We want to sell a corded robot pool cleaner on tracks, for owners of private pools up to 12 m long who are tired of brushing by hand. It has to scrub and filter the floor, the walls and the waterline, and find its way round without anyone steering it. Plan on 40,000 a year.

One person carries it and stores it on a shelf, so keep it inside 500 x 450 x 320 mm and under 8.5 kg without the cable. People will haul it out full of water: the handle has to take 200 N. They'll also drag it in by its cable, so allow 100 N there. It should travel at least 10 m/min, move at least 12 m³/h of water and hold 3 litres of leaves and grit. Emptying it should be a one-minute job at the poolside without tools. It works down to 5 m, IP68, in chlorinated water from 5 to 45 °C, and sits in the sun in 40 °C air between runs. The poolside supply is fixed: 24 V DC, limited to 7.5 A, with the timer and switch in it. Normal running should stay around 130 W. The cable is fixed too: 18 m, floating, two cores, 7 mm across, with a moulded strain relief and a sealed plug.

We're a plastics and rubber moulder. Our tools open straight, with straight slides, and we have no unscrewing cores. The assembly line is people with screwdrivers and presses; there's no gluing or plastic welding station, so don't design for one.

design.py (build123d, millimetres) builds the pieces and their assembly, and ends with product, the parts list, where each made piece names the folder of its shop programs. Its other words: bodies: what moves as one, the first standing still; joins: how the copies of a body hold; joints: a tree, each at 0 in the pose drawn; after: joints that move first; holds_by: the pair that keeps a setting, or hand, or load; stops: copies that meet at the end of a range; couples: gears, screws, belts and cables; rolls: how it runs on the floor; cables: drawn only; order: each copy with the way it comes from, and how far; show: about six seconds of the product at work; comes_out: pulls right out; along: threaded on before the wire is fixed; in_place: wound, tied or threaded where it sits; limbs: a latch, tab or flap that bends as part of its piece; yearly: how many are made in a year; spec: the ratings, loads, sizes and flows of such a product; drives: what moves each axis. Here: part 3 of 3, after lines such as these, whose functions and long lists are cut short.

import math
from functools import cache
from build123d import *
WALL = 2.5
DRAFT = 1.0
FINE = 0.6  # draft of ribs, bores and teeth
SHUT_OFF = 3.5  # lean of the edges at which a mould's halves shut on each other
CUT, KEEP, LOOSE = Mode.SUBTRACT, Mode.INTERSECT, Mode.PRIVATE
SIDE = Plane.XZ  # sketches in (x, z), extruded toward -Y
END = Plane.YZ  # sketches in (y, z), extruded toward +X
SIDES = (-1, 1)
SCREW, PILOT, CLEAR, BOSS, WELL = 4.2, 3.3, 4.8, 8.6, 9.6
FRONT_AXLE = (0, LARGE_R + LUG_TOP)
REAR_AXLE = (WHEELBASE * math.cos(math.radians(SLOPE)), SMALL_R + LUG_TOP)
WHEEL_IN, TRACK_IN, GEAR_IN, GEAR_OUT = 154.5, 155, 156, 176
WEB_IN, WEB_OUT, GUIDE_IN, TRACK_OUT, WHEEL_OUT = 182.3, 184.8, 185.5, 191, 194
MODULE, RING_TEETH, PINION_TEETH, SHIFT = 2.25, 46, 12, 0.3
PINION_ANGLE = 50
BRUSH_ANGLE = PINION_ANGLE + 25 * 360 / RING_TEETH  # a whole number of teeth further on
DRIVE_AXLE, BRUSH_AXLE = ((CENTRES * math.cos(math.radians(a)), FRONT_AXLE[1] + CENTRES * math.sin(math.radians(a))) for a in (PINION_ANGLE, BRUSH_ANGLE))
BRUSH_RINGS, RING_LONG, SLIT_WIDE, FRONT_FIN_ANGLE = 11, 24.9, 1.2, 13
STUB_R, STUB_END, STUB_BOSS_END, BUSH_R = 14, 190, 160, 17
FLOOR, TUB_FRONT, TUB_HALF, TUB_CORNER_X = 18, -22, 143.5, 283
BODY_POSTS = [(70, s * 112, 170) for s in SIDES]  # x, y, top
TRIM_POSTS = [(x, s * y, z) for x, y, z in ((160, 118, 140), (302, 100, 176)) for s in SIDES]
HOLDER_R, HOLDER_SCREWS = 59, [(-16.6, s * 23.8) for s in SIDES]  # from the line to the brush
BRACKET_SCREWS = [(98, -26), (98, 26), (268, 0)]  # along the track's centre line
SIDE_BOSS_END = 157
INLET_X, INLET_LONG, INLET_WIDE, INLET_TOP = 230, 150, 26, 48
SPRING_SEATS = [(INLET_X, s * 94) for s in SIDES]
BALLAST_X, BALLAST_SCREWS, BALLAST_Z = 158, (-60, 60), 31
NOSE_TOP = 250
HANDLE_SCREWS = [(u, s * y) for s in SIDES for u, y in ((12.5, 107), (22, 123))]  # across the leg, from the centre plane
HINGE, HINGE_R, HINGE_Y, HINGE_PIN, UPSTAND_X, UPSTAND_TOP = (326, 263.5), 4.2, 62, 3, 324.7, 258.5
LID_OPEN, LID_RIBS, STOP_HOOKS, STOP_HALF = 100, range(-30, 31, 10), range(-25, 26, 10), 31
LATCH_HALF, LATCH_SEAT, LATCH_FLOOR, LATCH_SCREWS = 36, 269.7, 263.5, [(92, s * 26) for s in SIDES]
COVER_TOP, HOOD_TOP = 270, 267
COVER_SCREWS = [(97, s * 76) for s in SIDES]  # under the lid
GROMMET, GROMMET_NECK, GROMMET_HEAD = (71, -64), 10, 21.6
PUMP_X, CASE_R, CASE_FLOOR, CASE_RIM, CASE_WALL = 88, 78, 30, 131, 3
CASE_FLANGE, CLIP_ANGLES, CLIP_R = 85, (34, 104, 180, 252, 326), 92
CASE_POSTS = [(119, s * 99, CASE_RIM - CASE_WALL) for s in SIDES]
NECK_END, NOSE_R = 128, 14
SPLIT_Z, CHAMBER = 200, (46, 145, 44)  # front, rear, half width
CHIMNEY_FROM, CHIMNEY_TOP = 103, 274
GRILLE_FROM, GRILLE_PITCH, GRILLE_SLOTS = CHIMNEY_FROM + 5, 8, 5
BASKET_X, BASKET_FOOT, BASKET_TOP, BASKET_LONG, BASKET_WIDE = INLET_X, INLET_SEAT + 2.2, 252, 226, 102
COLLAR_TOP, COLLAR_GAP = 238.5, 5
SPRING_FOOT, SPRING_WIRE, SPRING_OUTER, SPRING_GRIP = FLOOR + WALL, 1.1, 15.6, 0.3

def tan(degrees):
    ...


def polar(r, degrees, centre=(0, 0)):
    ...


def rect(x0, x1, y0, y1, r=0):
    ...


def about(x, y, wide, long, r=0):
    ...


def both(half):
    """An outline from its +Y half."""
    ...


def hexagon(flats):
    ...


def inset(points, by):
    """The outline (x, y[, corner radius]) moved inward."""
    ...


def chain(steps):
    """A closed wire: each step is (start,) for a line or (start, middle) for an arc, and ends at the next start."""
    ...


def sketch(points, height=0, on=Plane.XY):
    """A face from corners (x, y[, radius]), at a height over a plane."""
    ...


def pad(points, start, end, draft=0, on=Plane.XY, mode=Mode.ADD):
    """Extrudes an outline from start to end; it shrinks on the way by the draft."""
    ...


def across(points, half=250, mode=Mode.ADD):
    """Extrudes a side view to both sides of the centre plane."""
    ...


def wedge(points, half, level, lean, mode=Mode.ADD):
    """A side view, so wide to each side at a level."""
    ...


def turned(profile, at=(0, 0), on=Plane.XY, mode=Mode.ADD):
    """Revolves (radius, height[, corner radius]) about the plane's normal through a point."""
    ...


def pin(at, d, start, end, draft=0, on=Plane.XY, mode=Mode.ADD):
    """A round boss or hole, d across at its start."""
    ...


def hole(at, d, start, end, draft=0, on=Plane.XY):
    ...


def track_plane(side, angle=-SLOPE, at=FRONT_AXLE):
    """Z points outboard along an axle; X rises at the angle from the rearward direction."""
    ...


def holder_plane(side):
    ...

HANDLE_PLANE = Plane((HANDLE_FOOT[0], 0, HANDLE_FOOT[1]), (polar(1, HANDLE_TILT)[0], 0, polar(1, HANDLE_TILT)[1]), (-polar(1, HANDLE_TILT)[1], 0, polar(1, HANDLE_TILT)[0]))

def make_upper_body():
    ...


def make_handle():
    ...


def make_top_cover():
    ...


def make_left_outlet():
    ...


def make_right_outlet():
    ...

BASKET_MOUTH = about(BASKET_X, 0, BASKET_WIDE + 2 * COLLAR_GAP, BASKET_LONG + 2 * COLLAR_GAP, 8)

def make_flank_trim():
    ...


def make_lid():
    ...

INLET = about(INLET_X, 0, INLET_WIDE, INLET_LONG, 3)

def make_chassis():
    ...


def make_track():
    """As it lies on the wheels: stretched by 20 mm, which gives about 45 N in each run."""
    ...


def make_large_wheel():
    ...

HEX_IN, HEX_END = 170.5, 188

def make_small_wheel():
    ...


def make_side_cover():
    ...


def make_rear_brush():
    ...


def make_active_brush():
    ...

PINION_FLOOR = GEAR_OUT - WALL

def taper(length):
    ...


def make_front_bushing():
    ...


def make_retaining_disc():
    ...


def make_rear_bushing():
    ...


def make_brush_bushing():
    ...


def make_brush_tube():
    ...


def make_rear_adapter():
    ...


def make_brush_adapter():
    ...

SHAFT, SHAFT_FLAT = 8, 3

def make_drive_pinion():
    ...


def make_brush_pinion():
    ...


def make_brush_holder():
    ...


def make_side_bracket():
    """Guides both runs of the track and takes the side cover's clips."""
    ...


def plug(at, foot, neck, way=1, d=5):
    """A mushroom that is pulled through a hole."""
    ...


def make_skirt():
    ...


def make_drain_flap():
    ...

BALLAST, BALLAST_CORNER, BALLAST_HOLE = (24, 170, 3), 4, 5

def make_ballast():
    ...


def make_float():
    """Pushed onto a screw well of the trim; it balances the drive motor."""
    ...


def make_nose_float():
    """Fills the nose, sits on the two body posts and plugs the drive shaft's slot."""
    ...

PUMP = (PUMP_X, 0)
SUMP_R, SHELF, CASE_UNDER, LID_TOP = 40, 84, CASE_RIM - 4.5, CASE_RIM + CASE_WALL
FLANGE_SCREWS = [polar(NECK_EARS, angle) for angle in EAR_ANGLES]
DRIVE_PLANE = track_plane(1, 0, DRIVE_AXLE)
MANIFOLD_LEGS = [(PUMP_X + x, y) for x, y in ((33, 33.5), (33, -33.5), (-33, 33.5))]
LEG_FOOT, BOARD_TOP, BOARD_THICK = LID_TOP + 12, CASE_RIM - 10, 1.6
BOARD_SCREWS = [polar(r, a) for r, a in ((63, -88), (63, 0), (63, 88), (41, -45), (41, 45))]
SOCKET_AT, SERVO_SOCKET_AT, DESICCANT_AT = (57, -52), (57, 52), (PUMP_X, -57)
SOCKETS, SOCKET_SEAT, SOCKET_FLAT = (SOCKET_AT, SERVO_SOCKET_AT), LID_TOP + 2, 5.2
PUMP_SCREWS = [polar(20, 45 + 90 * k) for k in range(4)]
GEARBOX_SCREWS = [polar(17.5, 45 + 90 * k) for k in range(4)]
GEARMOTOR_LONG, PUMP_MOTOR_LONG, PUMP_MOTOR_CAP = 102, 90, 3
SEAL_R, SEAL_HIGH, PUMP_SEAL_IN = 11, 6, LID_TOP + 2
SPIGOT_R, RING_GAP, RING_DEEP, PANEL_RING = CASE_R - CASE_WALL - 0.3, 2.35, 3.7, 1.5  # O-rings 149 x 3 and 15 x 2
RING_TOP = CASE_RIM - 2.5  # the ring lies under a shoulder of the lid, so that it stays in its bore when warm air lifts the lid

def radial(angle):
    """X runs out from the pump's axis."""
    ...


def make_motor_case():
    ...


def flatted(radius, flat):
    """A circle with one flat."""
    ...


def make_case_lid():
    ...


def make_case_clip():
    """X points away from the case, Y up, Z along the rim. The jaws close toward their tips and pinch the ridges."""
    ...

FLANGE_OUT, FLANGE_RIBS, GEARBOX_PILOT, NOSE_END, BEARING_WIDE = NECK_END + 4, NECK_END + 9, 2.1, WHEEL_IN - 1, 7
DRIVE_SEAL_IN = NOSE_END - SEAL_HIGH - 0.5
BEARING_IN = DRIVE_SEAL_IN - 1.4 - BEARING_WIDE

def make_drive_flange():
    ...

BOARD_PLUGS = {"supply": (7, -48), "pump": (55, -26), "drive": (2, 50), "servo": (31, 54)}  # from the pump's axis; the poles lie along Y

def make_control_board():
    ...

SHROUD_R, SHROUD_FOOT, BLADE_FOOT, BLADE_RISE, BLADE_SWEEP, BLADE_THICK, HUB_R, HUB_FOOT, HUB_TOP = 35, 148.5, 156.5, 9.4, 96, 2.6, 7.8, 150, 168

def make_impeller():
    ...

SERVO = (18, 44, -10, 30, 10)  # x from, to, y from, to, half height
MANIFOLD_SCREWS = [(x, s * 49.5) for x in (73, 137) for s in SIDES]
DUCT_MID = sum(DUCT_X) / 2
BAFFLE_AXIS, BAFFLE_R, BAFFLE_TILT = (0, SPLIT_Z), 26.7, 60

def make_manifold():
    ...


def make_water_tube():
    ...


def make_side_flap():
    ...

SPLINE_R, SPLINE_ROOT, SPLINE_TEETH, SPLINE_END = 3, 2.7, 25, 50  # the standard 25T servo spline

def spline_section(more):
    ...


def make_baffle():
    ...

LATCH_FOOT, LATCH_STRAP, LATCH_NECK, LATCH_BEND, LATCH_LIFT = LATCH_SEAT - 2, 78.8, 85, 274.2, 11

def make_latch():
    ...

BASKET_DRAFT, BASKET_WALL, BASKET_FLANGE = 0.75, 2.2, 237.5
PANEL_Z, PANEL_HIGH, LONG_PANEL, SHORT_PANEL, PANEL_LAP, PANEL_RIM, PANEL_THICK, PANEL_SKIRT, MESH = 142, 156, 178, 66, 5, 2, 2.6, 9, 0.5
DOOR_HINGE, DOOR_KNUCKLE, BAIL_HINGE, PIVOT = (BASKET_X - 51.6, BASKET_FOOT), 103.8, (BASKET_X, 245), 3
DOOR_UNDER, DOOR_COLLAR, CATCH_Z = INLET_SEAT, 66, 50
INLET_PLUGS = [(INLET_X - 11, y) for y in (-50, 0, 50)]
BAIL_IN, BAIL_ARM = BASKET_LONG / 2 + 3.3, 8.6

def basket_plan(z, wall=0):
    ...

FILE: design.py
DOOR_CATCH, DOOR_INLET, CATCH_PULL = basket_plan(CATCH_Z)[1][0] + 0.2, inset(INLET, -3.1), 10
CATCH_HALF, CATCH_SLOT, CATCH_TIP = 8.2, DOOR_CATCH - 2.3, (DOOR_CATCH - 1.6, CATCH_Z + 0.15)  # at its root, the slot's front, and the barb's tip
CATCH_BACK = [(DOOR_CATCH + u, z) for u, z in ((2.1, BASKET_FOOT), (2.3, CATCH_Z + 6), (4, CATCH_Z + 12))]  # ends in a finger tab


def basket_half(angle, z):
    return (BASKET_LONG if angle % 180 else BASKET_WIDE) / 2 - (BASKET_TOP - z) * tan(BASKET_DRAFT)


def basket_side(angle):
    """X runs out from the basket's middle through one of its walls."""
    return Plane((BASKET_X, 0, 0), (*polar(1, angle), 0), (0, 0, 1))


def basket_guide(angle, offset):
    """Centres the basket in its mouth, also while the springs hold it up."""
    wall, edge, top = basket_half(angle, BASKET_FLANGE), basket_half(angle, BASKET_TOP) + COLLAR_GAP - 0.2, BASKET_FLANGE - 1
    outline = [(wall - 1.5, top), (edge, top), (edge, top - 16), (wall - 1, top - 50), (wall - 1.5, top - 50)]
    faces = [Face(chain([((x, offset + s * (0.9 - taper(x - wall)), z),) for x, z in outline])) for s in SIDES]
    return basket_side(angle).location * loft(faces, ruled=True, mode=LOOSE)


def basket_face(angle):
    """The middle of a window; Z points into the basket and Y up."""
    return Plane((*polar(basket_half(angle, PANEL_Z), angle, (BASKET_X, 0)), PANEL_Z), (*polar(1, angle - 90), 0), (*polar(-1, angle), tan(BASKET_DRAFT)))


def window(wide):
    return about(0, 0, wide, PANEL_HIGH, 4)


def make_basket():
    x, z = DOOR_HINGE
    with BuildPart() as part:
        pad(basket_plan(BASKET_TOP), BASKET_TOP, BASKET_FOOT, BASKET_DRAFT)
        pad(inset(BASKET_MOUTH, 0.15), BASKET_FLANGE, BASKET_FLANGE - WALL, 15)
        add([basket_guide(angle, s * (39 if angle % 180 else 99)) for angle in range(0, 360, 90) for s in SIDES])
        for s in SIDES:
            pin(BAIL_HINGE, 8, s * (BASKET_LONG / 2 - 1), s * (BAIL_IN - 0.3), on=SIDE)
            pad(about(BASKET_X + 40, s * (BASKET_LONG / 2 + 2), 2, 5.4), BASKET_FLANGE, BAIL_HINGE[1] - 4)  # the bail rests on it
            pad(about(BASKET_X - 5.3, s * (BASKET_LONG / 2 + 2), 2.5, 5.4), BASKET_FLANGE, BASKET_TOP - 1)  # and stands against it
            pin(DOOR_HINGE, 6, s * (DOOR_KNUCKLE + 0.3), s * (DOOR_KNUCKLE + 4.3), on=SIDE)
            pad([(x, z), (x + 6, z), (x + 6, z + 4), (x, z + 3)], s * (DOOR_KNUCKLE + 0.3), s * (DOOR_KNUCKLE + 4.3), on=SIDE)
            hole(DOOR_HINGE, PIVOT - 0.06, s * DOOR_KNUCKLE, s * 115, on=SIDE)
            hole(BAIL_HINGE, PIVOT - 0.06, s * 105, s * 120, on=SIDE)
        pad(basket_plan(BASKET_TOP, BASKET_WALL), BASKET_TOP, BASKET_FOOT, BASKET_DRAFT, mode=CUT)
        for angle in (0, 90, 180, 270):
            pad(window(SHORT_PANEL if angle % 180 else LONG_PANEL), -1, BASKET_WALL + 1, on=basket_face(angle), mode=CUT)
        pad(rect(-9, 9, CATCH_Z, CATCH_Z + 5), BASKET_X + 40, BASKET_X + 60, on=END, mode=CUT)
    return part.part


def make_basket_door():
    x, z = DOOR_HINGE
    rear, collar = DOOR_CATCH, DOOR_INLET
    with BuildPart() as part:
        pad(basket_plan(BASKET_FOOT, 0.2), DOOR_UNDER, BASKET_FOOT)
        pad(basket_plan(BASKET_FOOT, BASKET_WALL + 0.4), BASKET_FOOT, BASKET_FOOT + 3, 4)
        pad(basket_plan(BASKET_FOOT, BASKET_WALL + 2.2), BASKET_FOOT, BASKET_FOOT + 3, -DRAFT, mode=CUT)
        pad(inset(collar, -2), BASKET_FOOT, DOOR_COLLAR, FINE)
        pad(collar, DOOR_UNDER, DOOR_COLLAR - BASKET_WALL, FINE, mode=CUT)
        pad(rect(INLET_X - 7.5, INLET_X + 15.5, -INLET_LONG / 2, INLET_LONG / 2, 3), DOOR_COLLAR - 3, DOOR_COLLAR, mode=CUT)
        for at in INLET_PLUGS:
            hole(at, 4, DOOR_COLLAR - 3, DOOR_COLLAR)
        for at in SPRING_SEATS:
            turned([(4.2, DOOR_UNDER), (6.3, DOOR_UNDER), (5.6, DOOR_UNDER - 3), (4.3, DOOR_UNDER - 3)], at)
        for s in SIDES:
            pin(DOOR_HINGE, 6.2, s * (DOOR_KNUCKLE - 8), s * DOOR_KNUCKLE, on=SIDE)
            pad(rect(x, x + 7, DOOR_UNDER, z), s * (DOOR_KNUCKLE - 8), s * DOOR_KNUCKLE, on=SIDE)
            hole(DOOR_HINGE, PIVOT + 0.3, s * (DOOR_KNUCKLE - 9), s * 115, on=SIDE)
        pad(rect(rear - 6, rear + 2.1, -13, 13), BASKET_FOOT, DOOR_UNDER - 3.5, DRAFT)  # a stiff root for the catch
        pad(rect(rear - 8, rear + 0.15, -11, 11), DOOR_UNDER, DOOR_UNDER - 4, -DRAFT, mode=CUT)
        barb = [(rear + 0.15, BASKET_FOOT), *CATCH_BACK, (rear + 2.6, CATCH_Z + 12), (rear + 0.2, CATCH_Z + 4.7), (CATCH_TIP[0], CATCH_Z + 1), CATCH_TIP, (rear, CATCH_Z + 0.15)]
        wedge(barb, CATCH_HALF, BASKET_FOOT, -SHUT_OFF)
        pad(rect(CATCH_SLOT, rear + 0.15, -CATCH_HALF, CATCH_HALF), DOOR_UNDER, BASKET_FOOT, mode=CUT)
    return part.part


def make_inlet_flap():
    with BuildPart() as part:
        pad(about(INLET_X, 0, INLET_WIDE + 9, INLET_LONG + 9, 4), DOOR_COLLAR, DOOR_COLLAR + 1.2)
        for at in INLET_PLUGS:
            plug(at, DOOR_COLLAR, DOOR_COLLAR - BASKET_WALL, -1, 4)
    return part.part


def make_bail():
    """A channel, open below, bent to a U."""
    x, z = BAIL_HINGE
    bar = BASKET_X + BASKET_WIDE / 2 + 1
    u = lambda start, out: both([(start, BAIL_IN + out), (bar + out, BAIL_IN + out, 3 + out)])
    with BuildPart() as part:
        pad(u(x - 5, BAIL_ARM), z - 4, z + 4, FINE)
        across([(x - 4, z - 4, 3.9), (bar + 15, z - 4), (bar + 15, z + 4), (x - 4, z + 4, 3.9)], mode=KEEP)
        pad(u(x - 9, 0), z - 4, z + 4, -FINE, mode=CUT)
        with BuildPart(mode=LOOSE) as groove:
            pad(u(x + 4, BAIL_ARM - 2.2), z - 4, z + 1.8, FINE)
            pad(u(x, 2.2), z - 4, z + 1.8, -FINE, mode=CUT)
        add(groove.part, mode=CUT)
        for s in SIDES:
            hole(BAIL_HINGE, PIVOT + 0.3, s * (BAIL_IN - 1), s * (BAIL_IN + BAIL_ARM + 1), on=SIDE)
    return part.part


def mesh_outline(wide):
    return inset(window(wide), 1.9)


def filter_mesh(wide):
    with BuildPart() as part:
        pad(mesh_outline(wide), -MESH, 0)
    return part.part


def panel_barbs(wide):
    """Planes at the skirt's outer face, with X pointing outward."""
    return [Plane((x, s * (PANEL_HIGH / 2 - 0.2), 0), (0, s, 0), (0, 0, 1)) for s in SIDES for x in ((-wide / 5, wide / 5) if wide > 100 else (0,))]

def barb_gap(plane, start, mode):
    """The mould reaches the barb through the rim."""
    section = lambda z, lean: sketch(rect(-0.1, 1.3 + lean, -5.2 - lean, 5.2 + lean), z, plane)
    return loft([section(z, (z - start) * tan(SHUT_OFF)) for z in (start, BASKET_WALL + PANEL_RIM)], ruled=True, mode=mode)


def filter_panel(wide, bars):
    """Goes in from inside the basket: the water presses its rim onto the wall."""
    opening = inset(window(wide), 4)
    cell = ((wide - 8 - 3 * bars) / (bars + 1), (PANEL_HIGH - 11) / 2)
    with BuildPart() as part:
        pad(inset(window(wide), 0.2), BASKET_WALL, -PANEL_THICK, FINE)
        pad(inset(window(wide), -PANEL_LAP), BASKET_WALL, BASKET_WALL + PANEL_RIM)
        pad(inset(window(wide), 0.2), BASKET_WALL, PANEL_SKIRT, FINE)
        pad(inset(window(wide), 1.7), 0, PANEL_SKIRT, -FINE, mode=CUT)
        pad(mesh_outline(wide), -MESH, 0, mode=CUT)
        add([pad(about(opening[0][0] + cell[0] / 2 + (cell[0] + 3) * k, s * (cell[1] + 3) / 2, *cell, 2), -PANEL_THICK, 0, mode=LOOSE) for k in range(bars + 1) for s in SIDES], mode=CUT)
        for plane in panel_barbs(wide):
            loft([sketch(rect(-0.8, out, -5, 5), z, plane) for z, out in ((-0.1, 0.8), (-0.7, 0.8), (-PANEL_THICK, -0.15))], ruled=True)
            barb_gap(plane, -0.1, CUT)
    return part.part


def make_long_panel():
    return filter_panel(LONG_PANEL, 3)


def make_short_panel():
    return filter_panel(SHORT_PANEL, 1)


def make_long_mesh():
    return filter_mesh(LONG_PANEL)


def make_short_mesh():
    return filter_mesh(SHORT_PANEL)


# ---------------------------------------------------------------- bought parts

def pleats(wide):
    count = 2 * round(wide / 8)
    folds = [((wide - 2) * (k / count - 0.5), PANEL_SKIRT - 1.6 if k % 2 else 0) for k in range(count + 1)]
    with BuildPart() as part:
        across([*folds, *((x, z + 1.4) for x, z in folds[::-1])], PANEL_HIGH / 2)
        pad(inset(window(wide), 1.3), 0, PANEL_SKIRT, mode=KEEP)
    return part.part


def pan_screw(d, length, head, high, point):
    with BuildPart() as part:
        turned([(0, -length), (d * 0.1 if point > 1 else d * 0.39, -length), (d / 2, point - length), (d / 2, 0), (head / 2, 0), (head / 2, high * 0.55), (head * 0.32, high), (0, high)])
        for wide, long in ((d * 0.9, d * 0.22), (d * 0.22, d * 0.9)):
            pad(about(0, 0, wide, long), high * 0.4, high, mode=CUT)
    return part.part


def tapping(d, length):
    return pan_screw(d, length, 1.9 * d, 0.83 * d, 0.8 * d)


def revolved(profile):
    with BuildPart() as part:
        turned(profile)
    return part.part


def dowel(d, length):
    return revolved([(0, 0), (0.4 * d, 0), (d / 2, 0.1 * d), (d / 2, length - 0.1 * d), (0.4 * d, length), (0, length)])


def o_ring(bore, cord):
    with BuildPart() as part:
        Torus((bore + cord) / 2, cord / 2)
    return part.part


def make_basket_spring():
    return revolved(rect(SPRING_OUTER / 2 - SPRING_WIRE, SPRING_OUTER / 2, 0, DOOR_UNDER - SPRING_FOOT))


def make_thin_nut():
    with BuildPart() as part:
        pad(hexagon(18), 0, 6)
        hole((0, 0), 12, 0, 6)
    return part.part


def panel_socket(thread, well):
    """A flanged socket on a shank M12 x 1.5 with one flat."""
    with BuildPart() as part:
        turned([(0, 0), (12, 0), (12, 3), (thread / 2, 3), (thread / 2, 15), (well / 2, 15), (well / 2, 5), (0, 5)])
        extrude(flatted(6, SOCKET_FLAT), amount=14, dir=(0, 0, -1))
    return part.part


def capped_plug(thread, well, high):
    cap, nose = thread / 2 + 2.5, well / 2 - 0.05
    return revolved([(0, 5), (nose, 5), (nose, 15), (thread / 2, 15), (thread / 2, 5), (cap, 5), (cap, 21, 2), (nose + 0.5, 21), (nose - 1, high), (0, high)])


def flatted_shaft(start, flat, end):
    with BuildPart() as part:
        turned([(0, start), (SHAFT / 2, start), (SHAFT / 2, end - 0.5), (SHAFT / 2 - 0.5, end), (2, end), (2, end - 10), (0, end - 10)])
        for s in SIDES:
            pad(rect(s * SHAFT_FLAT, s * 6, -5, 5), flat, end, mode=CUT)
    return part.part


def motor_can(profile, screws, d, shaft_from):
    """A motor's fixed part, with its face at z = 0."""
    with BuildPart() as part:
        turned(profile)
        hole((0, 0), SHAFT + 0.1, shaft_from - 0.1, 3)
        for at in screws:
            hole(at, d, -9, 0)
    return part.part


def make_gearmotor():
    return motor_can([(0, -GEARMOTOR_LONG), (19, -GEARMOTOR_LONG), (20.8, 3 - GEARMOTOR_LONG), (20.8, -40), (21, -40), (21, 0), (12.5, 0), (12.5, GEARBOX_PILOT), (8, GEARBOX_PILOT), (8, 1), (0, 1)], GEARBOX_SCREWS, 3, -20)


def make_pump_motor():
    return motor_can([(0, -PUMP_MOTOR_LONG), (12, -PUMP_MOTOR_LONG), (12, PUMP_MOTOR_CAP - PUMP_MOTOR_LONG), (31.5, PUMP_MOTOR_CAP - PUMP_MOTOR_LONG, 3), (31.5, 0, 1), (11, 0), (11, 2), (0, 2)], PUMP_SCREWS, 4, -80)


def make_servo():
    with BuildPart() as part:
        pad(rect(SERVO[2], SERVO[3], -SERVO[4], SERVO[4], 1.5), SERVO[0], SERVO[1], on=END)
        pad(rect(SERVO[2] - 7, SERVO[3] + 7, -9, 9, 1), 36, 38.5, on=END)
        hole((0, 0), 2 * SPLINE_R + 0.1, SERVO[1] - 12.1, SERVO[1], on=END)
    return part.part


def make_servo_output():
    with BuildPart() as part:
        pin((0, 0), 2 * SPLINE_R, SERVO[1] - 12, SERVO[1], on=END)
        extrude(spline_section(0), amount=SPLINE_END - SERVO[1], dir=(1, 0, 0))
    return part.part


def make_desiccant():
    with BuildPart() as part:
        Box(36.2, 20, 10, align=(Align.CENTER, Align.CENTER, Align.MIN))
        fillet(part.edges().filter_by(Axis.X), 4)
    return part.part


# ---------------------------------------------------------------- assembly

HERE, OVER = Location(), Rot(180, 0, 0)
UP, DOWN, RIGHT, LEFT, AHEAD, ASTERN = (0, 0, 1), (0, 0, -1), (0, 1, 0), (0, -1, 0), (-1, 0, 0), (1, 0, 0)
PUMP_SHAFT_END = HUB_TOP - WALL - CASE_RIM
CABLE_PLUG, SERVO_PLUG = (16, 11, 38), (12, 8, 32)  # thread, well, height
PITCH, LIFT = 1.22, 0.5
STANCE = Pos(0, 0, LIFT) * Rot(0, -PITCH, 0)


def at(plane, point, z):
    return plane.location * Pos(point[0], point[1], z)


def axle(side, centre):
    return track_plane(side, 0, centre)


def brush_plane(side=1):
    return track_plane(side, BRUSH_ANGLE, BRUSH_AXLE)


def along_y(point, y):
    """For a pin that starts at y and runs outboard."""
    return at(axle(math.copysign(1, y), point), (0, 0), abs(y))


if __name__ == "__main__":
    track, cover, large_wheel, small_wheel, bracket, holder = make_track(), make_side_cover(), make_large_wheel(), make_small_wheel(), make_side_bracket(), make_brush_holder()
    front_bushing, disc, rear_bushing, brush_bushing = make_front_bushing(), make_retaining_disc(), make_rear_bushing(), make_brush_bushing()
    tube, rear_adapter, brush_adapter, clip, flap = make_brush_tube(), make_rear_adapter(), make_brush_adapter(), make_case_clip(), make_side_flap()
    long_panel, short_panel, long_mesh, short_mesh, long_pleats, short_pleats = make_long_panel(), make_short_panel(), make_long_mesh(), make_short_mesh(), pleats(LONG_PANEL), pleats(SHORT_PANEL)
    long_screw, short_screw, small_screw, handle_screw = tapping(SCREW, 16), tapping(SCREW, 13), tapping(2.9, 9.5), pan_screw(4.8, 19, 12, 4, 3.8)
    flange_screw, rear_ring, front_ring = tapping(SCREW, 19), make_rear_brush(), make_active_brush()
    ring_places = [Pos(0, 0, RING_LONG * (k - BRUSH_RINGS / 2)) for k in range(BRUSH_RINGS)]
    m4, m3, nut = pan_screw(4, 10, 8, 3.1, 0.48), pan_screw(3, 10, 5.6, 2.4, 0.36), make_thin_nut()
    seal = revolved([(SHAFT / 2, 0.5), (SHAFT / 2 + 1, 0), (SEAL_R, 0), (SEAL_R, SEAL_HIGH), (SHAFT / 2 + 1, SEAL_HIGH), (SHAFT / 2, SEAL_HIGH - 0.5)])
    spring, hinge_pin, pivot_pin = make_basket_spring(), dowel(HINGE_PIN, 24), dowel(PIVOT, 12)
    neck, head, crown = GROMMET_NECK / 2, GROMMET_HEAD / 2, COVER_TOP - NOSE_TOP
    grommet = revolved([(3.5, -18), (4.6, -18), (6, -8), (10, -7), (10, -WALL - 0.1), (neck, -WALL - 0.1), (neck, 0), (head, 0), (head, crown - 0.6, 1), (3.5, crown + 0.6)])
    panel_ring = o_ring(15, 2)
    drive_shaft_plane, pump_face = track_plane(1, PINION_ANGLE, DRIVE_AXLE), Pos(PUMP_X, 0, CASE_RIM)
    assembly = Compound(children=[
        HERE * make_chassis(),  # Chassis-1
        HERE * make_upper_body(),  # Upper body-1
        HERE * make_flank_trim(),  # Flank trim-1
        HERE * make_top_cover(),  # Top cover-1
        HANDLE_PLANE.location * make_handle(),  # Handle-1
        HERE * make_left_outlet(),  # Left outlet-1
        HERE * make_right_outlet(),  # Right outlet-1
        HERE * make_lid(),  # Lid-1
        HERE * make_latch(),  # Latch-1
        *[along_y(HINGE, s * (HINGE_Y - 12)) * hinge_pin for s in SIDES],  # Hinge pin
        *[Pos(x, y, LATCH_FOOT) * OVER * small_screw for x, y in LATCH_SCREWS],  # Latch screw
        *[at(HANDLE_PLANE, p, -WALL) * OVER * handle_screw for p in HANDLE_SCREWS],  # Handle screw
        *[Pos(x, y, z + WALL) * long_screw for x, y, z in BODY_POSTS + TRIM_POSTS],  # Body screw
        *[Pos(x, y, NOSE_TOP + WALL) * short_screw for x, y in COVER_SCREWS],  # Cover screw
        Pos(*GROMMET, NOSE_TOP) * grommet,  # Cable grommet-1
        Pos(*TRIM_POSTS[1]) * Pos(0, 0, 8) * make_float(),  # Float-1
        HERE * make_nose_float(),  # Nose float-1
        HERE * make_skirt(),  # Skirt-1
        HERE * make_drain_flap(),  # Drain flap-1
        Pos(BALLAST_X, 0, BALLAST_Z) * make_ballast(),  # Ballast-1
        *[Pos(BALLAST_X, y, BALLAST_Z + BALLAST[2]) * short_screw for y in BALLAST_SCREWS],  # Ballast screw
        *[Pos(x, y, SPRING_FOOT) * spring for x, y in SPRING_SEATS],  # Basket spring
        *[track_plane(s).location * track for s in SIDES],  # Track
        *[track_plane(s).location * cover for s in SIDES],  # Side cover
        *[track_plane(s).location * bracket for s in SIDES],  # Side bracket
        *[at(track_plane(s), p, SIDE_BOSS_END + WALL) * short_screw for s in SIDES for p in BRACKET_SCREWS],  # Bracket screw
        *[track_plane(s).location * large_wheel for s in SIDES],  # Large wheel
        *[axle(s, FRONT_AXLE).location * front_bushing for s in SIDES],  # Front bushing
        *[axle(s, FRONT_AXLE).location * disc for s in SIDES],  # Retaining disc
        *[at(axle(s, FRONT_AXLE), (0, 0), STUB_BOSS_END + WALL) * long_screw for s in SIDES],  # Disc screw
        *[track_plane(1, at=REAR_AXLE).location * place * rear_ring for place in ring_places],  # Rear brush
        *[brush_plane().location * place * front_ring for place in ring_places],  # Active brush
        *[plane.location * tube for plane in (track_plane(1, at=REAR_AXLE), brush_plane())],  # Brush tube
        *[track_plane(s, at=REAR_AXLE).location * rear_adapter for s in SIDES],  # Rear adapter
        *[axle(s, REAR_AXLE).location * rear_bushing for s in SIDES],  # Rear bushing
        *[track_plane(s, at=REAR_AXLE).location * small_wheel for s in SIDES],  # Small wheel
        *[at(axle(s, REAR_AXLE), (0, 0), HEX_END + WALL) * long_screw for s in SIDES],  # Wheel screw
        *[brush_plane(s).location * brush_adapter for s in SIDES],  # Brush adapter
        *[axle(s, BRUSH_AXLE).location * brush_bushing for s in SIDES],  # Brush bushing
        *[holder_plane(s).location * holder for s in SIDES],  # Brush holder
        *[at(holder_plane(s), p, SIDE_BOSS_END + WALL) * short_screw for s in SIDES for p in HOLDER_SCREWS],  # Holder screw
        brush_plane().location * make_brush_pinion(),  # Brush pinion-1
        at(axle(1, BRUSH_AXLE), (0, 0), GEAR_OUT) * short_screw,  # Pinion screw-1
        HERE * make_motor_case(),  # Motor case-1
        HERE * make_case_lid(),  # Case lid-1
        Pos(PUMP_X, 0, RING_TOP - RING_DEEP / 2) * o_ring(149, 3),  # Case O-ring-1
        *[at(radial(a), (CLIP_R, 0), (CASE_UNDER + LID_TOP) / 2) * Rot(90, 0, 0) * clip for a in CLIP_ANGLES],  # Case clip
        *[Pos(x, y, z + CASE_WALL) * long_screw for x, y, z in CASE_POSTS],  # Case screw
        Pos(*DESICCANT_AT, SHELF + CASE_WALL) * make_desiccant(),  # Desiccant bag-1
        DRIVE_PLANE.location * make_drive_flange(),  # Drive flange-1
        at(DRIVE_PLANE, (0, 0), NECK_END + 0.78) * o_ring(46, 2),  # Flange O-ring-1
        *[at(DRIVE_PLANE, p, FLANGE_RIBS) * flange_screw for p in FLANGE_SCREWS],  # Flange screw
        at(DRIVE_PLANE, (0, 0), NECK_END) * make_gearmotor(),  # Drive gearmotor-1
        drive_shaft_plane.location * flatted_shaft(NECK_END - 20, GEAR_IN - 1, PINION_FLOOR),  # Gearmotor output shaft-1
        *[at(DRIVE_PLANE, p, FLANGE_OUT) * m3 for p in GEARBOX_SCREWS],  # Gearbox sealing screw
        at(DRIVE_PLANE, (0, 0), BEARING_IN) * revolved(rect(6.3, 11, 0, BEARING_WIDE)),  # Drive bearing outer ring-1
        at(DRIVE_PLANE, (0, 0), BEARING_IN) * revolved(rect(4, 6.25, 0, BEARING_WIDE)),  # Drive bearing inner ring-1
        *[place * seal for place in (at(DRIVE_PLANE, (0, 0), DRIVE_SEAL_IN), Pos(PUMP_X, 0, PUMP_SEAL_IN))],  # Shaft seal
        drive_shaft_plane.location * make_drive_pinion(),  # Drive pinion-1
        *[place * m4 for place in (at(DRIVE_PLANE, (0, 0), GEAR_OUT), Pos(PUMP_X, 0, HUB_TOP))],  # Shaft screw, thread lock
        pump_face * make_pump_motor(),  # Pump motor-1
        pump_face * flatted_shaft(-80, HUB_FOOT - CASE_RIM - 1, PUMP_SHAFT_END),  # Pump motor rotor-1
        *[Pos(PUMP_X + x, y, LID_TOP) * m4 for x, y in PUMP_SCREWS],  # Pump sealing screw
        Pos(PUMP_X, 0, 0) * make_impeller(),  # Impeller-1
        Pos(PUMP_X, 0, BOARD_TOP) * OVER * make_control_board(),  # Control board-1
        *[Pos(PUMP_X + x, y, BOARD_TOP - BOARD_THICK) * OVER * small_screw for x, y in BOARD_SCREWS],  # Board screw
        *[Pos(x, y, SOCKET_SEAT - PANEL_RING / 2) * panel_ring for x, y in SOCKETS],  # Panel O-ring
        Pos(*SOCKET_AT, SOCKET_SEAT) * panel_socket(*CABLE_PLUG[:2]),  # Cable socket-1
        Pos(*SOCKET_AT, SOCKET_SEAT) * capped_plug(*CABLE_PLUG),  # Cable plug-1
        Pos(*SERVO_SOCKET_AT, SOCKET_SEAT) * panel_socket(*SERVO_PLUG[:2]),  # Servo socket-1
        Pos(*SERVO_SOCKET_AT, SOCKET_SEAT) * capped_plug(*SERVO_PLUG),  # Servo plug-1
        *[Pos(x, y, CASE_RIM - 6) * nut for x, y in SOCKETS],  # Lock nut
        HERE * make_manifold(),  # Manifold-1
        HERE * make_water_tube(),  # Water tube-1
        *[Pos(x, y, LEG_FOOT + WALL) * short_screw for x, y in MANIFOLD_LEGS],  # Manifold screw
        *[Pos(x, y, SPLIT_Z + WALL) * short_screw for x, y in MANIFOLD_SCREWS],  # Tube screw
        *[Pos(DUCT_MID, 0, SPLIT_Z) * Rot(0, 0, 180 * (s < 0)) * flap for s in SIDES],  # Side flap
        Pos(0, 0, SPLIT_Z) * make_baffle(),  # Baffle-1
        Pos(0, 0, SPLIT_Z) * make_servo(),  # Baffle servo-1
        Pos(0, 0, SPLIT_Z) * make_servo_output(),  # Servo output-1
        HERE * make_basket(),  # Basket-1
        HERE * make_basket_door(),  # Basket door-1
        HERE * make_inlet_flap(),  # Inlet flap-1
        HERE * make_bail(),  # Bail-1
        *[along_y(DOOR_HINGE, s * (DOOR_KNUCKLE - 7.7)) * pivot_pin for s in SIDES],  # Door pin
        *[along_y(BAIL_HINGE, s * (BAIL_IN - 5.5)) * pivot_pin for s in SIDES],  # Bail pin
        *[basket_face(a).location * long_panel for a in (0, 180)],  # Long panel
        *[basket_face(a).location * short_panel for a in (90, 270)],  # Short panel
        *[basket_face(a).location * long_mesh for a in (0, 180)],  # Long mesh
        *[basket_face(a).location * short_mesh for a in (90, 270)],  # Short mesh
        *[basket_face(a).location * long_pleats for a in (0, 180)],  # Long pleated filter
        *[basket_face(a).location * short_pleats for a in (90, 270)],  # Short pleated filter
    ])
    assembly.location = STANCE


# ---------------------------------------------------------------- product

BLUE, GREY, DARK, BLACK, WHITE = "#5a94bd plastic", "#8c8f92 plastic", "#3b3d3f plastic", "#1c1d1e plastic", "#ecece6 plastic"
STAINLESS = "stainless steel"


def made(material, finish, *names, **more):
    return {name: {"folder": name.lower().replace(" ", "_"), "material": material, "finish": finish, **more} for name in names}


def bought(what, *names, **more):
    return {name: {"bought": what, **more} for name in names}


def fastener(what, *names, **more):
    return bought(what, *names, material="stainless steel 316", finish=STAINLESS, **more)


def threaded(d, pitch, start, end):
    return [{"male": True, "d": d, "pitch": pitch, "from": [0, 0, start], "to": [0, 0, end]}]


def tapped(d, pitch, points, start, end):
    return [{"male": False, "d": d, "pitch": pitch, "from": [x, y, start], "to": [x, y, end]} for x, y in points]


def copies(name, count, first=1):
    return [f"{name}-{k}" for k in range(first, first + count)]


def placed(point):
    return list((STANCE * Pos(*point)).position)


def aimed(way):
    return list(Vector(*way).rotate(Axis.Y, -PITCH))


def put(names, way=None, travel=40):
    return {"put": [names] if isinstance(names, str) else names, **({"from": aimed(way), "travel": travel} if way else {})}


def led(name, *moves):
    return {"put": [name], "path": [aimed(move) for move in moves]}


def on_both_sides(name, travel=60, each=1):
    return [put(copies(name, each), LEFT, travel), put(copies(name, each, each + 1), RIGHT, travel)]


def group(name, *steps):
    return {"group": name, "steps": list(steps)}


def hinge(name, moves, point, axis, on="frame", **more):
    return {"name": name, "type": "hinge", "on": on, "moves": moves, "at": placed(point), "axis": aimed(axis), **more}


def xz(point, y=0):
    return [point[0], y, point[1]]


def lead(d, colour, *points):
    """A wire on the frame through (point, direction) pairs."""
    return {"d": d, "finish": f"{colour} rubber", "through": [["frame", placed(p), aimed(way)] for p, way in points]}


def board_plug(name, pole=0):
    x, y = BOARD_PLUGS[name]
    return PUMP_X + x, y + 2 * pole, BOARD_TOP - BOARD_THICK - 9


POLES = ((-1, "red"), (1, "black"))
LID_UP, BASKET_OUT = {"latch": LATCH_LIFT, "lid": LID_OPEN}, 225
GEARMOTOR = "planetary gear motor 42 mm, 24 V 25 W, 36:1, suppressed, stainless shaft 8 mm with two flats and a polished hard-chrome seal band"
PUMP_MOTOR = "DC motor 63 mm, 24 V 75 W, 2800 rpm, suppressed, stainless shaft 8 mm with two flats and a polished hard-chrome seal band"
SERVO_NAME = "waterproof servo IP68 with potentiometer, low profile, 25T spline, 5 V 0.9 N m, 2 A at stall"
PANELS = [(f"{size} panel-{k}", f"{size} mesh-{k}", f"{size} pleated filter-{k}", angle) for size, angles in (("Long", (0, 180)), ("Short", (90, 270))) for k, angle in enumerate(angles, 1)]

product = {
    "name": "Robotic pool cleaner, corded, on tracks",
    "yearly": 40000,
    "pieces": {
        **made("ASA", DARK, "Chassis"),
        **made("ASA", GREY, "Upper body", "Top cover", "Handle"),
        **made("ASA", BLUE, "Flank trim", "Lid", "Side cover"),
        **made("ASA", "#55585b plastic", "Left outlet", "Right outlet"),
        **made("acetal (POM)", "#6e7174 plastic", "Latch"),
        **made("TPE", "#8c8f92 rubber", "Track", set=True),  # Shore 85 A; it takes its length as it is stretched on
        **made("TPE", "#8c8f92 rubber", "Rear brush", "Active brush"),
        **made("acetal (POM)", "#4d5052 plastic", "Large wheel", "Small wheel", "Rear adapter", "Brush adapter", "Brush holder", "Retaining disc"),
        **made("HDPE", WHITE, "Front bushing", "Rear bushing", "Brush bushing"),
        **made("acetal (POM)", WHITE, "Drive pinion", "Brush pinion", "Case clip"),
        **made("PVC", GREY, "Brush tube"),
        **made("PP", BLACK, "Side bracket", "Manifold", "Water tube", "Long panel", "Short panel"),
        **made("PP", "#d5d6d4 plastic", "Basket", "Basket door", "Bail"),
        **made("fabric", "white fabric", "Long mesh", "Short mesh"),
        **made("PP-GF30", BLACK, "Motor case", "Case lid", "Drive flange", "Baffle"),
        **made("PA6-GF30", "#d8cfa8 plastic", "Impeller"),
        **made("TPE", "black rubber", "Skirt", "Inlet flap"),
        **made("rubber EPDM", "black rubber", "Drain flap", "Side flap"),
        **made("foam", "white foam", "Float", "Nose float"),
        **made("stainless steel 316", STAINLESS, "Ballast", "Basket spring"),
        **made("FR4", "green", "Control board"),
        **fastener("TAPPING 4.2x16", "Body screw", "Disc screw", "Wheel screw", "Case screw"),
        **fastener("TAPPING 4.2x19", "Flange screw"),
        **fastener("TAPPING 4.2x13", "Cover screw", "Ballast screw", "Bracket screw", "Holder screw", "Pinion screw", "Manifold screw", "Tube screw"),
        **fastener("TAPPING 2.9x9.5", "Latch screw", "Board screw"),
        **fastener("thread-forming screw 4.8 x 19 with a flange head of 12", "Handle screw", threads=threaded(4.8, -1.6, 0, -19)),
        **fastener("ISO7045 M4x10", "Shaft screw, thread lock"),
        **fastener("sealing screw M4 x 10, pan head with O-ring under it, locking patch", "Pump sealing screw", threads=threaded(4, 0.7, 0, -10)),
        **fastener("sealing screw M3 x 10, pan head with O-ring under it, locking patch", "Gearbox sealing screw", threads=threaded(3, 0.5, 0, -10)),
        **fastener("knurled pin 3 x 24", "Hinge pin"),
        **fastener("knurled pin 3 x 12", "Door pin", "Bail pin"),
        **bought("ISO4035 M12x1.5", "Lock nut"),
        **bought("ORING 149x3", "Case O-ring", material="rubber EPDM"),
        **bought("ORING 15x2", "Panel O-ring", material="rubber EPDM"),
        **bought("ORING 46x2", "Flange O-ring", material="rubber EPDM"),
        **bought("BEARING 608", "Drive bearing outer ring", "Drive bearing inner ring"),
        **bought("twin-lip pressure shaft seal 8 x 22 x 6, NBR, 5 bar at 3000 rpm, greased between the lips", "Shaft seal", material="rubber NBR", finish="black rubber", grams=4),
        **bought(GEARMOTOR, "Drive gearmotor", material="steel", finish="zinc steel", grams=545, threads=tapped(3, 0.5, GEARBOX_SCREWS, 0, -9)),
        **bought(GEARMOTOR, "Gearmotor output shaft", material="stainless steel 316", finish=STAINLESS, grams=18, threads=tapped(4, 0.7, [(0, 0)], PINION_FLOOR, PINION_FLOOR - 10)),
        **bought(PUMP_MOTOR, "Pump motor", material="steel", finish="blackened steel", grams=975, threads=tapped(4, 0.7, PUMP_SCREWS, 0, -9)),
        **bought(PUMP_MOTOR, "Pump motor rotor", material="stainless steel 316", finish=STAINLESS, grams=44, threads=tapped(4, 0.7, [(0, 0)], PUMP_SHAFT_END, PUMP_SHAFT_END - 10)),
        **bought(SERVO_NAME, "Baffle servo", material="PA6", finish=BLACK, grams=46),
        **bought(SERVO_NAME, "Servo output", material="stainless steel 316", finish=STAINLESS, grams=4),
        **bought("keyed panel socket IP68, 2 poles, 30 V 10 A, M12", "Cable socket", material="PA6", finish=BLACK, grams=9,
                 threads=threaded(12, 1.5, 0, -14) + threaded(16, 1.5, 15, 3)),
        **bought("keyed panel socket IP68, 3 poles, 30 V 4 A, M12", "Servo socket", material="PA6", finish=BLACK, grams=7,
                 threads=threaded(12, 1.5, 0, -14) + threaded(12, 1, 15, 3)),
        **bought("keyed plug IP68 with O-ring and screw cap, 3 poles, 30 V 4 A, sold on the servo's lead", "Servo plug", material="PA6", finish=BLACK, grams=8, threads=tapped(12, 1, [(0, 0)], 5, 15)),
        **bought("keyed cable plug IP68 with O-ring and screw cap, 2 poles, 30 V 10 A", "Cable plug", material="PA6", finish=BLACK, grams=14, threads=tapped(16, 1.5, [(0, 0)], 5, 15)),
        **bought("strain relief, sold moulded on the 7 mm floating cable", "Cable grommet", material="TPU", finish="black rubber", grams=10),
        **bought("silica gel bag 5 g", "Desiccant bag", material="fabric", finish="white fabric", grams=5),
        **bought("pleated polyester filter pack 175 x 153 x 9", "Long pleated filter", material="fabric", finish="white fabric", grams=18),
        **bought("pleated polyester filter pack 63 x 153 x 9", "Short pleated filter", material="fabric", finish="white fabric", grams=7),
    },
    "bodies": {
        "frame": ["Chassis-1"],
        "drive shaft": ["Gearmotor output shaft-1", "Drive bearing inner ring-1", "Drive pinion-1", "Shaft screw, thread lock-1"],
        "right wheel": ["Large wheel-2"],
        "left wheel": ["Large wheel-1"],
        "rear roller": ["Brush tube-1", *copies("Rear brush", BRUSH_RINGS), *copies("Rear adapter", 2), *copies("Small wheel", 2), *copies("Wheel screw", 2)],
        "front roller": ["Brush tube-2", *copies("Active brush", BRUSH_RINGS), *copies("Brush adapter", 2), "Brush pinion-1", "Pinion screw-1"],
        "impeller": ["Pump motor rotor-1", "Impeller-1", "Shaft screw, thread lock-2"],
        "baffle": ["Servo output-1", "Baffle-1"],
        "lid": ["Lid-1", "Latch-1", *copies("Latch screw", 2)],
        "basket": ["Basket-1", *copies("Door pin", 2), *copies("Bail pin", 2), *(name for panel in PANELS for name in panel[:3])],
        "door": ["Basket door-1", "Inlet flap-1"],
        "bail": ["Bail-1"],
    },
    "joins": [
        *([f"Hinge pin-{k}", "Flank trim-1", "press"] for k in (1, 2)),
        *([f"{name} pin-{k}", "Basket-1", "press"] for name in ("Door", "Bail") for k in (1, 2)),
        *([f"{side} outlet-1", "Upper body-1", "snap"] for side in ("Left", "Right")),
        *([f"Side cover-{k}", f"Side bracket-{k}", "snap"] for k in (1, 2)),
        ["Float-1", "Flank trim-1", "press"],
        *([f"Side flap-{k}", "Water tube-1", "snap"] for k in (1, 2)),
        *([f"Brush bushing-{k}", f"Brush holder-{k}", "press"] for k in (1, 2)),  # a light press; its flange is also shut in by the adapter
        *([f"{name} adapter-{k}", f"Brush tube-{n}", "snap"] for n, name in ((1, "Rear"), (2, "Brush")) for k in (1, 2)),
        *([clip, "Motor case-1", "snap"] for clip in copies("Case clip", len(CLIP_ANGLES))),
        *([clip, "Case lid-1", "snap"] for clip in copies("Case clip", len(CLIP_ANGLES))),
        *(join for frame, mesh, pack, _ in PANELS for join in ([frame, "Basket-1", "snap"], [frame, mesh, "overmould"], [pack, frame, "press"])),
        *([name, f"Brush tube-{n}", "press"] for n, brush in ((1, "Rear brush"), (2, "Active brush")) for name in copies(brush, BRUSH_RINGS)),  # stretched on, and keyed by two ribs
        *([name, "Chassis-1", "press"] for name in copies("Basket spring", 2)),
        ["Skirt-1", "Chassis-1", "snap"], ["Drain flap-1", "Chassis-1", "snap"], ["Inlet flap-1", "Basket door-1", "snap"],
        ["Shaft seal-1", "Drive flange-1", "press"], ["Shaft seal-2", "Case lid-1", "press"],
        ["Drive bearing outer ring-1", "Drive flange-1", "press"], ["Drive bearing inner ring-1", "Gearmotor output shaft-1", "press"],
        ["Desiccant bag-1", "Motor case-1", "rests"],  # also wedged between two ribs
    ],
    "joints": [
        hinge("drive", "drive shaft", xz(DRIVE_AXLE, GEAR_IN), RIGHT),
        hinge("right wheel", "right wheel", xz(FRONT_AXLE, WEB_IN), RIGHT),
        hinge("left wheel", "left wheel", xz(FRONT_AXLE, -WEB_IN), RIGHT),
        hinge("rear brush", "rear roller", xz(REAR_AXLE), RIGHT),
        hinge("active brush", "front roller", xz(BRUSH_AXLE), RIGHT),
        hinge("impeller", "impeller", (PUMP_X, 0, HUB_FOOT), UP),
        hinge("baffle", "baffle", (CHAMBER[0], 0, SPLIT_Z), ASTERN, range=[-BAFFLE_TILT, BAFFLE_TILT]),
        hinge("lid", "lid", xz(HINGE), RIGHT, range=[0, LID_OPEN], after={"latch": LATCH_LIFT}, holds_by=["Latch-1", "Top cover-1"]),
        # The shut lid holds the basket down on the inlet's shoulder; as the lid opens, the two springs raise it by 7 for the hand
        {"name": "basket", "type": "slide", "on": "frame", "moves": "basket", "at": placed((BASKET_X, 0, BASKET_FLANGE)), "axis": aimed(UP), "range": [0, BASKET_OUT], "comes_out": True, "holds_by": "hand", "after": LID_UP},
        hinge("bail", "bail", xz(BAIL_HINGE), LEFT, on="basket", range=[0, 90], after=LID_UP),
        hinge("door", "door", xz(DOOR_HINGE), RIGHT, on="basket", range=[0, 90], after={**LID_UP, "basket": BASKET_OUT, "door catch": CATCH_PULL}, holds_by=["Basket door-1", "Basket-1"]),
    ],
    "limbs": [
        {"name": "latch", "of": "Latch-1", "box": [[55, -40, 250], [LATCH_NECK - 3, 40, 280]], "at": placed((LATCH_NECK - 3, 0, LATCH_BEND)), "axis": list(RIGHT), "range": [0, LATCH_LIFT]},
        {"name": "door catch", "of": "Basket door-1", "box": [[DOOR_CATCH - 2, -9, BASKET_FOOT + 1], [DOOR_CATCH + 6, 9, CATCH_Z + 14]], "at": placed((DOOR_CATCH + 1.1, 0, BASKET_FOOT + 1)), "axis": list(RIGHT), "range": [0, CATCH_PULL]},
    ],
    "stops": [{"joint": "lid", "at": LID_OPEN, "between": ["Lid-1", "Flank trim-1"]}, *({"joint": "bail", "at": angle, "between": ["Bail-1", "Basket-1"]} for angle in (0, 90))],
    "couples": [
        {"follows": "right wheel", "drive": "drive", "ratio": PINION_TEETH / RING_TEETH, "between": ["Large wheel-2", "Drive pinion-1"]},
        {"follows": "active brush", "drive": "right wheel", "ratio": RING_TEETH / PINION_TEETH, "between": ["Brush pinion-1", "Large wheel-2"]},
        {"follows": "rear brush", "drive": "right wheel", "between": ["Small wheel-2", "Large wheel-2"], "belt": "Track-2"},
        {"follows": "left wheel", "drive": "rear brush", "between": ["Large wheel-1", "Small wheel-1"], "belt": "Track-1"},
    ],
    # It runs on its two tracks, each of which lies between its large wheel and the floor
    "rolls": {"along": list(AHEAD), "wheels": [["left wheel", "Large wheel-1"], ["right wheel", "Large wheel-2"]], "driven_by": "right wheel"},
    "drives": [  # one motor turns both tracks; the robot steers by its side jets
        {"joint": "drive", "by": ["Drive gearmotor-1", "Gearmotor output shaft-1"], "rated": 1.5, "peak": 4, "speed": 660},
        {"joint": "impeller", "by": ["Pump motor-1", "Pump motor rotor-1"], "rated": 0.25, "peak": 0.7, "speed": 16800},
        {"joint": "baffle", "by": ["Baffle servo-1", "Servo output-1"], "rated": 0.4, "peak": 0.9, "speed": 200},
    ],

    # 24 V, 7.5 A: poolside supply of 180 W, which limits its current (left out), floating cable, 10 A plug and socket, board J1 with fuse and surge diode
    # 24 V, 4 A: board J2 (XT30), low-side switch with shunt; a comparator chops it at 11.2 A, the motor's peak, for which the supply gives 5.3 A; red and black leads to the pump motor
    # 24 V, 1.2 A: board J3, reversing bridge that chops at 3.3 A, with a shunt by which the controller sees a stall; red and black leads to the drive gearmotor
    # 5 V, 3 A: converter on the board; J4, three-core lead to the servo socket, plug and lead to the baffle servo, which takes 2 A at stall
    # 5 V and 3.3 V, 30 mA: gate driver, controller and tilt sensor on the board; the supply's switch and timer stop the robot
    "cables": [  # the 18 m of floating cable above the relief are left out
        lead(7, "blue", ((*GROMMET, COVER_TOP + 2), DOWN), ((*GROMMET, NOSE_TOP - 18), DOWN), ((68, -61, 210), DOWN), ((63, -82, 188), LEFT), ((57, -103, 209), UP), ((53, -80, 231), RIGHT),
             ((54, -55, 206), DOWN), ((*SOCKET_AT, SOCKET_SEAT + CABLE_PLUG[2]), DOWN)),
        *(lead(2.4, colour, ((SOCKET_AT[0] + 2 * p, SOCKET_AT[1], SOCKET_SEAT - 14), DOWN), ((80, -48 + 2 * p, 101), ASTERN), (board_plug("supply", p), UP)) for p, colour in POLES),
        *(lead(2.8, colour, ((*polar(31.5, -22 + 5 * p, PUMP), 52), (*polar(1, -22), 2)), ((*polar(34.2, -22 + 5 * p, PUMP), 82), UP),
               ((*polar(47, -22 + 4 * p, PUMP), 95), (*polar(1, -22), 0)), (board_plug("pump", p), UP)) for p, colour in POLES),
        # A bight of 150 lets the lid stand above the case while the drive's lead is plugged in
        *(lead(1.8, colour, ((30, NECK_END - GEARMOTOR_LONG, 98 + 2 * p), LEFT), ((26, 0, 97 + 2 * p), LEFT), ((32, -26, 96 + 2 * p), (0.4, -1, 0)), ((42, -33, 96 + 2 * p), ASTERN), ((49, -22, 96 + 2 * p), RIGHT),
               ((48, 0, 97 + 2 * p), RIGHT), ((56, 26, 97 + 2 * p), (0.6, 1, 0)), ((76, 45 + 2 * p, 96), (1, 0.4, 0)), (board_plug("drive", p), UP)) for p, colour in POLES),
        lead(3.6, "black", ((SERVO[0] + 6, SERVO[3], SPLIT_Z), RIGHT), ((30, 46, SPLIT_Z + 1), (1, 1, 0)), ((46, 53, SPLIT_Z - 2), (1, 0, -0.5)), ((*SERVO_SOCKET_AT, SOCKET_SEAT + SERVO_PLUG[2]), DOWN)),
        lead(3, "black", ((*SERVO_SOCKET_AT, SOCKET_SEAT - 14), DOWN), ((70, 57, 103), (1, 0.3, -0.5)), ((100, 60, 97), ASTERN), (board_plug("servo"), UP)),
    ],
    "order": [
        group("pump", put("Case lid-1"), put("Shaft seal-2", UP), put(["Pump motor-1", "Pump motor rotor-1"], DOWN, 60), put(copies("Pump sealing screw", 4), UP),
              put(copies("Panel O-ring", 2), UP), put(["Cable socket-1", "Servo socket-1"], UP), put(copies("Lock nut", 2), DOWN, 100), put("Control board-1", DOWN, 100), put(copies("Board screw", 5), DOWN, 100)),
        group("drive", put("Drive flange-1"), put(["Drive bearing outer ring-1", "Drive bearing inner ring-1"], LEFT), put("Flange O-ring-1", LEFT),
              put(["Drive gearmotor-1", "Gearmotor output shaft-1"], LEFT, 60),  # a hollow anvil backs the inner ring through the seal's empty seat
              put(copies("Gearbox sealing screw", 4), RIGHT, 60), put("Shaft seal-1", RIGHT, 60)),  # the seal goes on last, over a sleeve that covers the shaft's flats
        group("motor unit", put("Motor case-1"), put("@drive", RIGHT, 120), put(copies("Flange screw", 4), RIGHT, 70), put("Desiccant bag-1", UP, 60), put("Case O-ring-1", UP), put("@pump", UP, 110),
              *(put(f"Case clip-{k}", (*polar(1, a), 0), 25) for k, a in enumerate(CLIP_ANGLES, 1)), put("Impeller-1", UP), put("Shaft screw, thread lock-2", UP)),
        group("rear roller", put("Brush tube-1"), *(put(name, RIGHT, 280) for name in copies("Rear brush", BRUSH_RINGS)), *on_both_sides("Rear adapter")),
        group("front roller", put("Brush tube-2"), *(put(name, RIGHT, 280) for name in copies("Active brush", BRUSH_RINGS)), *on_both_sides("Brush adapter")),
        *(group(f"holder {k}", put(f"Brush holder-{k}"), put(f"Brush bushing-{k}", way)) for k, way in ((1, RIGHT), (2, LEFT))),
        group("water tube", put("Water tube-1"), put(copies("Side flap", 2), DOWN, 50)),
        group("servo", put(["Baffle servo-1", "Servo output-1"]), put("Baffle-1", ASTERN)),
        group("upper body", put("Upper body-1"), put("Handle-1", HANDLE_PLANE.z_dir, 60), *(led(name, -HANDLE_PLANE.z_dir * 35, (0, 0, -110)) for name in copies("Handle screw", 4))),
        group("trim", put("Flank trim-1"), put("Float-1", DOWN, 90)),
        group("lid", put("Lid-1"), put("Latch-1", DOWN, 80), put(copies("Latch screw", 2), DOWN, 80)),
        *(group(frame, put(mesh), put(frame, -basket_face(a).z_dir), put(pack, basket_face(a).z_dir)) for frame, mesh, pack, a in PANELS),
        group("door", put("Basket door-1"), put("Inlet flap-1", UP)),
        group("basket", put("Basket-1"), *(led("@" + frame, basket_face(a).z_dir * 8, (0, 0, 210)) for frame, _, _, a in PANELS), put("@door", DOWN, 50), *on_both_sides("Door pin"), put("Bail-1", UP), *on_both_sides("Bail pin")),
        put("Chassis-1"), put("Skirt-1", DOWN), put("Drain flap-1", DOWN, 100), put("Ballast-1", UP, 160), put(copies("Ballast screw", 2), UP, 170), put(copies("Basket spring", 2), UP, 170),
        led("@motor unit", (0, -12, 0), (0, 0, 160)), put(copies("Case screw", 2), UP, 70),
        put("@front roller", DOWN, 90), put("@holder 1", LEFT, 60), put("@holder 2", RIGHT, 60), *on_both_sides("Holder screw", each=2),
        put(["Drive pinion-1", "Brush pinion-1"], RIGHT), put(["Shaft screw, thread lock-1", "Pinion screw-1"], RIGHT),
        put("@rear roller", ASTERN, 90), *on_both_sides("Rear bushing"), *on_both_sides("Small wheel"), *on_both_sides("Wheel screw"),
        *on_both_sides("Front bushing"), *on_both_sides("Large wheel"), *on_both_sides("Retaining disc"), *on_both_sides("Disc screw"),
        *on_both_sides("Side bracket"), *on_both_sides("Bracket screw", each=3),
        {"put": copies("Track", 2), "in_place": "wound"},  # endless: stretched over the wheels' flanges
        put("Nose float-1", UP, 120), put("Manifold-1", UP, 60), put(copies("Manifold screw", 3), UP, 80), put("@servo", UP, 50), put("@water tube", UP, 50), put(copies("Tube screw", 4), UP, 100),
        # The cable's plug is passed through top cover and keyhole; its service loop lets the body stand off while the cap is screwed on
        led("Servo plug-1", (0, 0, 11), (0, 25, 0), (0, 0, 70)), led("Cable plug-1", (0, 0, 11), (0, -25, 0), (0, 0, 70)),
        put("@upper body", UP, 200), put(copies("Body screw", 2), UP, 150), led("Cable grommet-1", (0, -19, 0), (0, 0, 60)), put("@trim", UP, 170), put(copies("Body screw", 4, 3), UP, 160),
        put("Left outlet-1", LEFT), put("Right outlet-1", RIGHT), put("Top cover-1", UP, 90), put(copies("Cover screw", 2), UP, 50),
        put("@basket", UP, 250), led("@lid", (-1.8, 0, 10), (0, 0, 90)), *on_both_sides("Hinge pin", 140), *on_both_sides("Side cover"),
    ],
    "show": [
        {"move": {"drive": -1100, "impeller": 2160, "baffle": BAFFLE_TILT}, "seconds": 2, "steady": True},
        {"move": {"drive": 0, "impeller": 4320, "baffle": -BAFFLE_TILT}, "seconds": 2, "steady": True},
        {"move": {"baffle": 0, "latch": LATCH_LIFT}, "seconds": 0.3},
        {"move": {"lid": LID_OPEN}, "seconds": 0.8},
        {"move": {"bail": 90}, "seconds": 0.4},
        {"move": {"basket": BASKET_OUT}, "seconds": 1},
    ],
    "spec": {
        "size": [451, 400, None], "grams": 7500, "volts": 24, "watts": 130, "ip": 68, "depth_m": 5, "use": "outdoor, wet, swimming pool", "celsius": [5, 45], "ambient": 40,
        "loads": [{"on": "Handle-1", "newtons": 200, "way": list(UP)},  # lifted out full of water
                  {"on": "Upper body-1", "newtons": 100, "way": list(UP), "at": placed((GROMMET[0] + 7, GROMMET[1], NOSE_TOP - WALL))}],  # pulled in by its cable
        "flows": [{"of": "water", "in": placed((INLET_X, 0, FLOOR + 6)), "out": placed((GRILLE_FROM + 2 * GRILLE_PITCH, 21, CHIMNEY_TOP - 14))}],
    },
}
